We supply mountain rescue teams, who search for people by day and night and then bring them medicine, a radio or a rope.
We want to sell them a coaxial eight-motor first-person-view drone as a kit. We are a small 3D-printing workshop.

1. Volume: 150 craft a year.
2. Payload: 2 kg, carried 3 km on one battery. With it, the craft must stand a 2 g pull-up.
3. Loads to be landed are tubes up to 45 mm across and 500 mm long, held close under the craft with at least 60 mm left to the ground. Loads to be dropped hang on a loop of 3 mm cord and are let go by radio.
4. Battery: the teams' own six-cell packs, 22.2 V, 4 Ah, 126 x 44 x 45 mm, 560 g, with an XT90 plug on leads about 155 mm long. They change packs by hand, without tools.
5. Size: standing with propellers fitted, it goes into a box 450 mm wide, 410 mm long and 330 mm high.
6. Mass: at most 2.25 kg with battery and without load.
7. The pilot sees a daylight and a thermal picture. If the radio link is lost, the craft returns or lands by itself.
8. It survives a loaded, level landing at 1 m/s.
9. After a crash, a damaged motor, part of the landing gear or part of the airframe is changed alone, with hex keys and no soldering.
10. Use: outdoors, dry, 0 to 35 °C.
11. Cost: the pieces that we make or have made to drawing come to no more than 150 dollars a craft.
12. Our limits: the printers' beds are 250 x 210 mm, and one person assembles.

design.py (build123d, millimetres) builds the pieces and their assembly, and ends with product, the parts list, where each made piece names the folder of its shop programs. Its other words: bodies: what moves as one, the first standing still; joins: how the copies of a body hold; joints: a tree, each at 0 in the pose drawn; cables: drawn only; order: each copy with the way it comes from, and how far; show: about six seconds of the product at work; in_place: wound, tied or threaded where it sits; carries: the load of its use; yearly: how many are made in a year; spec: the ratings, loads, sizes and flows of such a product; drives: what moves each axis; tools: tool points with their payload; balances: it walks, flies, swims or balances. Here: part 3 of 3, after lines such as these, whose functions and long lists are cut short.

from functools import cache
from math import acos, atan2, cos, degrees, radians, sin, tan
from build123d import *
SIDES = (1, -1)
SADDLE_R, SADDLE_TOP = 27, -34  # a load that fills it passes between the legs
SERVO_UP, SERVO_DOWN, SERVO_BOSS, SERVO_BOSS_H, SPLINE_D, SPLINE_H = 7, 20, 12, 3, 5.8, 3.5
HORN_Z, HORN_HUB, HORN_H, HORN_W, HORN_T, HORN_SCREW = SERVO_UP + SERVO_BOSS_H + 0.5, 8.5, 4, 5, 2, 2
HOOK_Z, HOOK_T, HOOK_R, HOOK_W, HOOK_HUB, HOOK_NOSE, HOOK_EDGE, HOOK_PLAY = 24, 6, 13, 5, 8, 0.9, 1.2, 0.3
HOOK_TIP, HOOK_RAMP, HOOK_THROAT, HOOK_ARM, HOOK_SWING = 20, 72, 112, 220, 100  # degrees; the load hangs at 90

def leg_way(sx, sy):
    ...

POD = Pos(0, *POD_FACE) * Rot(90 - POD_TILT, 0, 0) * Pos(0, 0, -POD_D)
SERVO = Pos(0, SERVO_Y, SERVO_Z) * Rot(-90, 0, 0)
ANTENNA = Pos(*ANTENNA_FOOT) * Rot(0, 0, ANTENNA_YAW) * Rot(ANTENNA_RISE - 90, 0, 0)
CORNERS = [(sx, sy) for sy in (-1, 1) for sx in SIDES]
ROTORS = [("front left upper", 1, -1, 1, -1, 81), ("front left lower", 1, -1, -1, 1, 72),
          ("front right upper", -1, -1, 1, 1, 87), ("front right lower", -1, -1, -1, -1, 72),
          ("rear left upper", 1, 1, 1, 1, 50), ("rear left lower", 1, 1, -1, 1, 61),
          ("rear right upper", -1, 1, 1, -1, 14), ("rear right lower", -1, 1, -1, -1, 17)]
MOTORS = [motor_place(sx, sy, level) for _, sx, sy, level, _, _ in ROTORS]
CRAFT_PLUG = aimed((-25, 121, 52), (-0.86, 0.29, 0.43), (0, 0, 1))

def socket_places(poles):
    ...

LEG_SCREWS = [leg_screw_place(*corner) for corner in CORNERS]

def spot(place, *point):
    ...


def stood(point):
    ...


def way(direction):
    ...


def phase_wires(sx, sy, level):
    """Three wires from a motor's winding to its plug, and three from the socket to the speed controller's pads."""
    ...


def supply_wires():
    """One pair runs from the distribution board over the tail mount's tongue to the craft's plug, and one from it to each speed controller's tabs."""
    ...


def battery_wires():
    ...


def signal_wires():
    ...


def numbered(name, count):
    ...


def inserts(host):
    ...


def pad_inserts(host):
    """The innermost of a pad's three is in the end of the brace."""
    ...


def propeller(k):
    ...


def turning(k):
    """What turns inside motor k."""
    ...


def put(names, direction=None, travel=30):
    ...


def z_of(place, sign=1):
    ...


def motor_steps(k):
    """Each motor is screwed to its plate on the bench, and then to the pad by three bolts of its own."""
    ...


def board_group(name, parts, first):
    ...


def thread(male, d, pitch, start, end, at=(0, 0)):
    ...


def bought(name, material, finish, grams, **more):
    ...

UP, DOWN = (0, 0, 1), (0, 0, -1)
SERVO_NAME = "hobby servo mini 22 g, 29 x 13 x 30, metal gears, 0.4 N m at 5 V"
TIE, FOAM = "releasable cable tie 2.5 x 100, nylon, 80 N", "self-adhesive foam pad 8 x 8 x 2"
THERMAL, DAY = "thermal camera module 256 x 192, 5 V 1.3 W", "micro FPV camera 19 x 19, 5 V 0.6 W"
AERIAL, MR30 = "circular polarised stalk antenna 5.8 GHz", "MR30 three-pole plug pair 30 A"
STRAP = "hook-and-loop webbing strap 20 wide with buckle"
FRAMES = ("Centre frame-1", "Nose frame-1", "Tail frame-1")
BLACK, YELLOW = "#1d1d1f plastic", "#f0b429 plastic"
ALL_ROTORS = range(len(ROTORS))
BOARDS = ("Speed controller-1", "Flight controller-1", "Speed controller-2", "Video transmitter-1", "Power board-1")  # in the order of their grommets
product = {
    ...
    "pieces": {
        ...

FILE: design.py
        "GPS receiver": bought("satellite receiver 20 x 20, 5 V 0.2 W", "FR4 and ceramic", "#b9a888 plastic", 8),
        "Compass": bought("three-axis compass sensor module 9 x 12, I2C, 5 V 0.01 W", "FR4", BLACK, 0.5),
        "Thermal camera": bought(THERMAL, "aluminium", "black anodised", 19.6),
        "Thermal lens": bought(THERMAL, "germanium glass", "blackened steel", 0.4),
        "Day camera": bought(DAY, "ABS and glass", BLACK, 8.9),
        "Day lens": bought(DAY, "glass", "blackened steel", 0.1),
        "Thermal plug": bought("camera plug, 16 poles, 1 A", "nylon", "white plastic", 0.2),
        **{name: bought(FOAM, "foam", "black rubber", 0.02) for name in ("Camera foam", "Servo foam")},
        "Antenna stalk": bought(AERIAL, "coaxial cable", BLACK, 2.5),
        "Antenna cap": bought(AERIAL, "ABS", "#62cfd2 plastic", 2.5),
        "Servo case": bought(SERVO_NAME, "pa6, glass-filled", BLACK, 21),
        "Servo output": bought(SERVO_NAME, "brass", "brass", 1,
                               threads=[thread(False, HORN_SCREW, 0.4, SERVO_UP + SERVO_BOSS_H - 1.8, SERVO_UP + SERVO_BOSS_H + SPLINE_H)]),
        "Servo horn": bought("one-armed horn 12 mm for a 25-tooth spline", "pom", "white plastic", 0.3),
        "Horn screw": {"bought": "ISO4762 M2x5"},
        "Battery": bought("lithium polymer battery pack 6S 22.2 V 4 Ah 75C, with balance lead", "lithium polymer cells", "#303033 plastic", 560),
        "Battery plug": bought("XT90 battery plug, sockets, 90 A, 180 A peak", "nylon and brass", YELLOW, 8),
        "Craft plug": bought("XT90 plug, pins, 90 A, 180 A peak", "nylon and brass", YELLOW, 7),
        "Balance plug": bought("JST XH plug, 7 poles", "nylon", "white plastic", 0.7),
        **{f"Plug {poles}P": bought(f"JST SH plug, {poles} poles, 1 A", "nylon", "white plastic", 0.02 * poles) for poles in (3, 4, 6, 8)},
        "Motor plug": bought(MR30, "nylon and brass", YELLOW, 0.7),
        "Motor socket": bought(MR30, "nylon and brass", YELLOW, 0.9),
        "Plug cap": bought(MR30, "nylon", "#505254 plastic", 0.2),
        "Front battery strap": bought(STRAP, "fabric", BLACK, 7),
        "Rear battery strap": bought(STRAP, "fabric", BLACK, 7),
        "Front load strap": bought(STRAP, "fabric", BLACK, 7),
        "Rear load strap": bought(STRAP, "fabric", BLACK, 8),
    },
    "bodies": {"frame": ["Centre frame-1"],
               **{f"{ROTORS[k][0]} rotor": [*turning(k), propeller(k), f"Propeller nut-{k + 1}"] for k in ALL_ROTORS},
               "hook": ["Servo output-1", "Servo horn-1", "Release hook-1", "Horn screw-1", "Hook axle-1", "Drive pin-1"]},
    "joins": [
        *[["Deck-1", frame, "snap"] for frame in FRAMES[1:]],
        ["Pod spine-1", "Camera pod-1", "snap"],
        *[[standoff, "Pod spine-1", "press"] for standoff in numbered("Pod standoff", 2)],
        ["Standoff-1", "Tail mount-1", "press"],
        ["Hook axle-1", "Release hook-1", "press"], ["Drive pin-1", "Release hook-1", "press"], ["Drive pin-1", "Servo horn-1", "press"],
        # the inserts are knurled and melted in
        *[[insert, host, "press"] for host in ("Cradle-1", "Tray-1", *FRAMES) for insert in inserts(host) + pad_inserts(host)],
        *[[foot, leg, "press"] for foot, leg in zip(numbered("Foot", 4), numbered("Front leg", 2) + numbered("Rear leg", 2))],
        # double-sided tape
        ["Battery pad-1", "Deck-1", "glue"], ["Compass-1", "Camera pod-1", "glue"],
        *[[part, "Tail mount-1", "glue"] for part in ("Control receiver-1", "GPS receiver-1")],
        *[[foam, "Pod spine-1", "glue"] for foam in numbered("Camera foam", 2)],
        *[[foam, "Cradle-1", "glue"] for foam in numbered("Servo foam", 2)],
        ["Antenna stalk-1", "Centre frame-1", "glue"],
        *[[f"Grommet-{4 * k + j + 1}", board, "snap"] for j in range(4) for k, board in enumerate(BOARDS)],
        ["Lead tie-1", "Tail mount-1", "tie"], ["Antenna tie-1", "Tail mount-1", "tie"], ["Antenna tie-1", "Control antenna-1", "tie"],
        *[[f"Cable tie-{k + 1}", "Nose frame-1" if sy < 0 else "Tail frame-1", "tie"] for k, (_, sy) in enumerate(CORNERS)],
        # the straps are buckled and closed by hook and loop
        *[[f"{end} battery strap-1", part, "tie"] for end in ("Front", "Rear") for part in ("Battery-1", "Centre frame-1")],
        ["Front load strap-1", "Cradle-1", "tie"],
    ],
    "joints": [
        *[{"name": name, "type": "hinge", "on": "frame", "moves": f"{name} rotor", "at": stood(place.position), "axis": way(UP)}
          for (name, *_), place in zip(ROTORS, MOTORS)],
        {"name": "release", "type": "hinge", "on": "frame", "moves": "hook", "at": stood(spot(SERVO, 0, 0, HOOK_Z)), "axis": way((0, 1, 0)), "range": [0, HOOK_SWING]},
    ],
    "drives": [  # 1125 rpm a volt is 8.5 mN m an ampere: 18 A rated, 35 A at the controller's limit; a propeller takes 0.28 N m at 22,000 rpm
        *[{"joint": ROTORS[k][0], "by": [f"Stator core-{k + 1}", f"Magnets-{k + 1}"], "rated": 0.15, "peak": 0.3, "speed": 132000} for k in ALL_ROTORS],
        {"joint": "release", "by": ["Servo case-1", "Servo output-1"], "rated": 0.13, "peak": 0.4, "speed": 400},
    ],
    "tools": [{"on": "Cradle-1", "at": stood((0, 0, SADDLE_TOP - SADDLE_R)), "payload_kg": 2}],
    # The 2 kg load in a 2 g pull-up. One that is to be dropped hangs on the hook by a cord loop, with the straps drawn out; one that is landed is strapped in the saddle.
    "carries": [{"on": ["Release hook-1"], "newtons": 40}, {"on": ["Cradle-1"], "newtons": 40}],
    "balances": True,

    # Rails and what they feed:
    #   22.2 V, 55 A in loaded hover, 90 A for good, 180 A for 5 s: battery, 10 AWG, XT90 pair (the only switch, drawn parted), distribution board, and a 12 AWG pair to each speed controller.
    #     The flight controller adds up the speed controllers' current signals and holds the sum to those limits; 180 A lifts twice the loaded weight.
    #     To fly, the pack stays as drawn and its leads are pulled 15 mm out of their loops. The mated pair then lies on its rear top edge, 15 mm inside the rear propellers and 50 above them,
    #     on leads with no slack: the front strap holds the pack's, and a tie on the tail mount the craft's, which are 68 mm long from there.
    #     Each channel (60 A, limited to 35, which is 29 A rms a phase) drives one motor through three 18 AWG wires and an MR30 pair; it brakes it and senses its position.
    #     As on all such craft the pack has no fuse or protection board: the channels limit its current, and the flight controller lands at 3.5 V a cell.
    #   22.2 V, 1 A: from the rear speed controller's 8-pole lead to the flight controller, and on to the video transmitter. Both 8-pole leads carry motor, current and telemetry signals;
    #     the front one's supply pole is open and its ground has 10 ohms, so that no motor current finds a way through them.
    #   5 V, 2 A: the flight controller's step-down converter, to both cameras, control receiver and release servo, and by a forked lead to satellite receiver and compass.
    #   3.3 V, 0.2 A: its regulator, to processor, overlay chip, inertial sensor and barometer; two diodes feed it from the 5 V or from USB, which reaches nothing else.
    #   Stop: the radio's arming switch, or loss of the link, ends the motor signals; parting the XT90 cuts everything.
    "cables": [*[wire for _, sx, sy, level, _, _ in ROTORS for wire in phase_wires(sx, sy, level)], *supply_wires(), *battery_wires(), *signal_wires()],
    "order": [  # XT90, MR30 and JST plugs come on their leads, though they have steps of their own here
        put("Centre frame-1"),
        put(pad_inserts("Centre frame-1"), UP, 60),
        {"group": "belly", "steps": [
            put("Cradle-1"), put(inserts("Cradle-1")[:2] + numbered("Cradle dowel", 2) + numbered("Servo foam", 2), UP, 40),
            *[put(insert, z_of(place)) for insert, place in zip(inserts("Cradle-1")[2:], LEG_SCREWS)],
            {"group": "release", "steps": [
                put(["Servo case-1", "Servo output-1"]), put("Servo horn-1", (0, 1, 0)), put("Horn screw-1", (0, 1, 0)),
                {"group": "latch", "steps": [put("Release hook-1"), put(["Hook axle-1", "Drive pin-1"], (0, -1, 0))]},
                put("@latch", (0, 1, 0))]},
            put("@release", UP, 40), put("Servo cap-1", UP)]},
        put("@belly", DOWN),
        put(numbered("Cradle screw", 2), UP, 60),
        {"group": "nose frame", "steps": [put("Nose frame-1"), put(inserts("Nose frame-1") + pad_inserts("Nose frame-1"), UP)]},
        put("@nose frame", (0, -1, 0), 50),
        put(numbered("Frame screw", 3), DOWN, 60),
        {"group": "tail frame", "steps": [put("Tail frame-1"), put(inserts("Tail frame-1")[:3] + pad_inserts("Tail frame-1"), UP), put(inserts("Tail frame-1")[3], DOWN)]},
        put("@tail frame", (0, 1, 0), 50),
        put(numbered("Frame screw", 6)[3:], DOWN, 60),
        {"group": "electronics", "steps": [  # speed controllers, distribution board and craft plug are soldered together on the bench, and go on as one
            put("Tray-1"), put(inserts("Tray-1"), UP),
            board_group("front drive", ["Speed controller-1", "Capacitor-1"], 1),
            board_group("rear drive", ["Speed controller-2", "Capacitor-2"], 9),
            board_group("power", ["Power board-1"], 17),
            put(["@front drive", "@rear drive"], UP), put("@power", UP),
            board_group("controller", ["Flight controller-1"], 5), put("@controller", UP),
            board_group("video", ["Video transmitter-1"], 13), put("@video", UP),
            put(numbered("Stack screw", 8) + numbered("Controller screw", 4), UP)]},
        put("@electronics", UP, 60),
        put(numbered("Tray bolt", 4), DOWN, 60),
        {"group": "tail", "steps": [
            put("Tail mount-1"), put("Standoff-1", (1, 0, 0), 35), put("GPS receiver-1", UP), put(["Control receiver-1", "Control antenna-1"], (1, 0, 0)),
            {"put": ["Antenna tie-1"], "in_place": "tied"}]},
        put("@tail", (0, 1, 0), 40),
        put("Frame screw-7", DOWN), put("Frame screw-8", (1, 0, 0), 20), put("Frame screw-9", (-1, 0, 0), 20),
        {"put": ["Lead tie-1"], "in_place": "tied"},
        {"group": "nose", "steps": [
            put("Camera pod-1"), put(["Thermal camera-1", "Thermal lens-1"], z_of(POD, -1), 40), put(["Day camera-1", "Day lens-1"], z_of(POD, -1), 40),
            put("Thermal plug-1", z_of(POD, -1)), put("Compass-1", DOWN),
            {"group": "spine", "steps": [put("Pod spine-1"), put(numbered("Pod standoff", 2), (1, 0, 0), 35), put(numbered("Camera foam", 2), z_of(POD))]},
            put("@spine", z_of(POD, -1))]},
        put("@nose", (0, -1, 0), 50),
        *[put(numbered("Pod screw", 4)[2 * k:2 * k + 2], (sx, 0, 0), 15) for k, sx in enumerate(SIDES)],
        put(["Antenna stalk-1", "Antenna cap-1"], z_of(ANTENNA)),
        put([plug for poles in (3, 4, 6, 8) for plug in numbered(f"Plug {poles}P", len(socket_places(poles)))], UP),
        *[step for k in ALL_ROTORS for step in motor_steps(k)],
        *[put([f"Motor plug-{k + 1}", f"Motor socket-{k + 1}", f"Plug cap-{2 * k + 1}", f"Plug cap-{2 * k + 2}"], (0, 0, ROTORS[k][3])) for k in ALL_ROTORS],
        {"put": numbered("Cable tie", 4), "in_place": "tied"},
        {"group": "top", "steps": [put("Deck-1"), put("Battery pad-1", UP)]},
        put("@top", UP),
        *[put(f"{'Front' if sy < 0 else 'Rear'} leg-{k % 2 + 1}", tuple(leg_way(sx, sy)), 50) for k, (sx, sy) in enumerate(CORNERS)],
        *[put(f"Leg screw-{k + 1}", z_of(place)) for k, place in enumerate(LEG_SCREWS)],
        *[put(f"Foot-{k + 1}", tuple(leg_way(*corner))) for k, corner in enumerate(CORNERS)],
        {"put": ["Front load strap-1", "Rear load strap-1"], "in_place": "threaded"},
        put("Battery-1", UP, 60),
        put(["Battery plug-1", "Balance plug-1"], UP),
        {"put": ["Front battery strap-1", "Rear battery strap-1"], "in_place": "threaded"},
        *[{"put": [propeller(k)], "path": [way((0, 0, 18 * level)), way((120 * sx, 0, 0))]} for k, (_, sx, _, level, _, _) in enumerate(ROTORS)],
        *[put([f"Propeller nut-{k + 1}" for k in ALL_ROTORS if ROTORS[k][3] == level], (0, 0, level), 40) for level in SIDES],
        put("Craft plug-1", z_of(CRAFT_PLUG)),
    ],
    "show": [
        {"move": {name: hand * turns * 360 for name, _, _, _, hand, _ in ROTORS} | more, "seconds": seconds, "steady": True}
        for turns, seconds, more in ((1, 1.5, {}), (4, 1.5, {}), (8, 1.5, {"release": HOOK_SWING}), (12, 1.5, {"release": 0}))],
    "spec": {"grams": 2000,
             "volts": 22.2,
             "loads": [{"on": "Foot-1", "newtons": 145, "way": [0, 0, 1]},  # a foot's share of a loaded landing at 1 m/s; of the four shares, the deck bears only the battery's 80 N
                       *[{"on": f"Motor plate-{k}", "newtons": 36, "way": way(UP)} for k in (2, 4, 6, 8)]]},  # each pair's full thrust
}
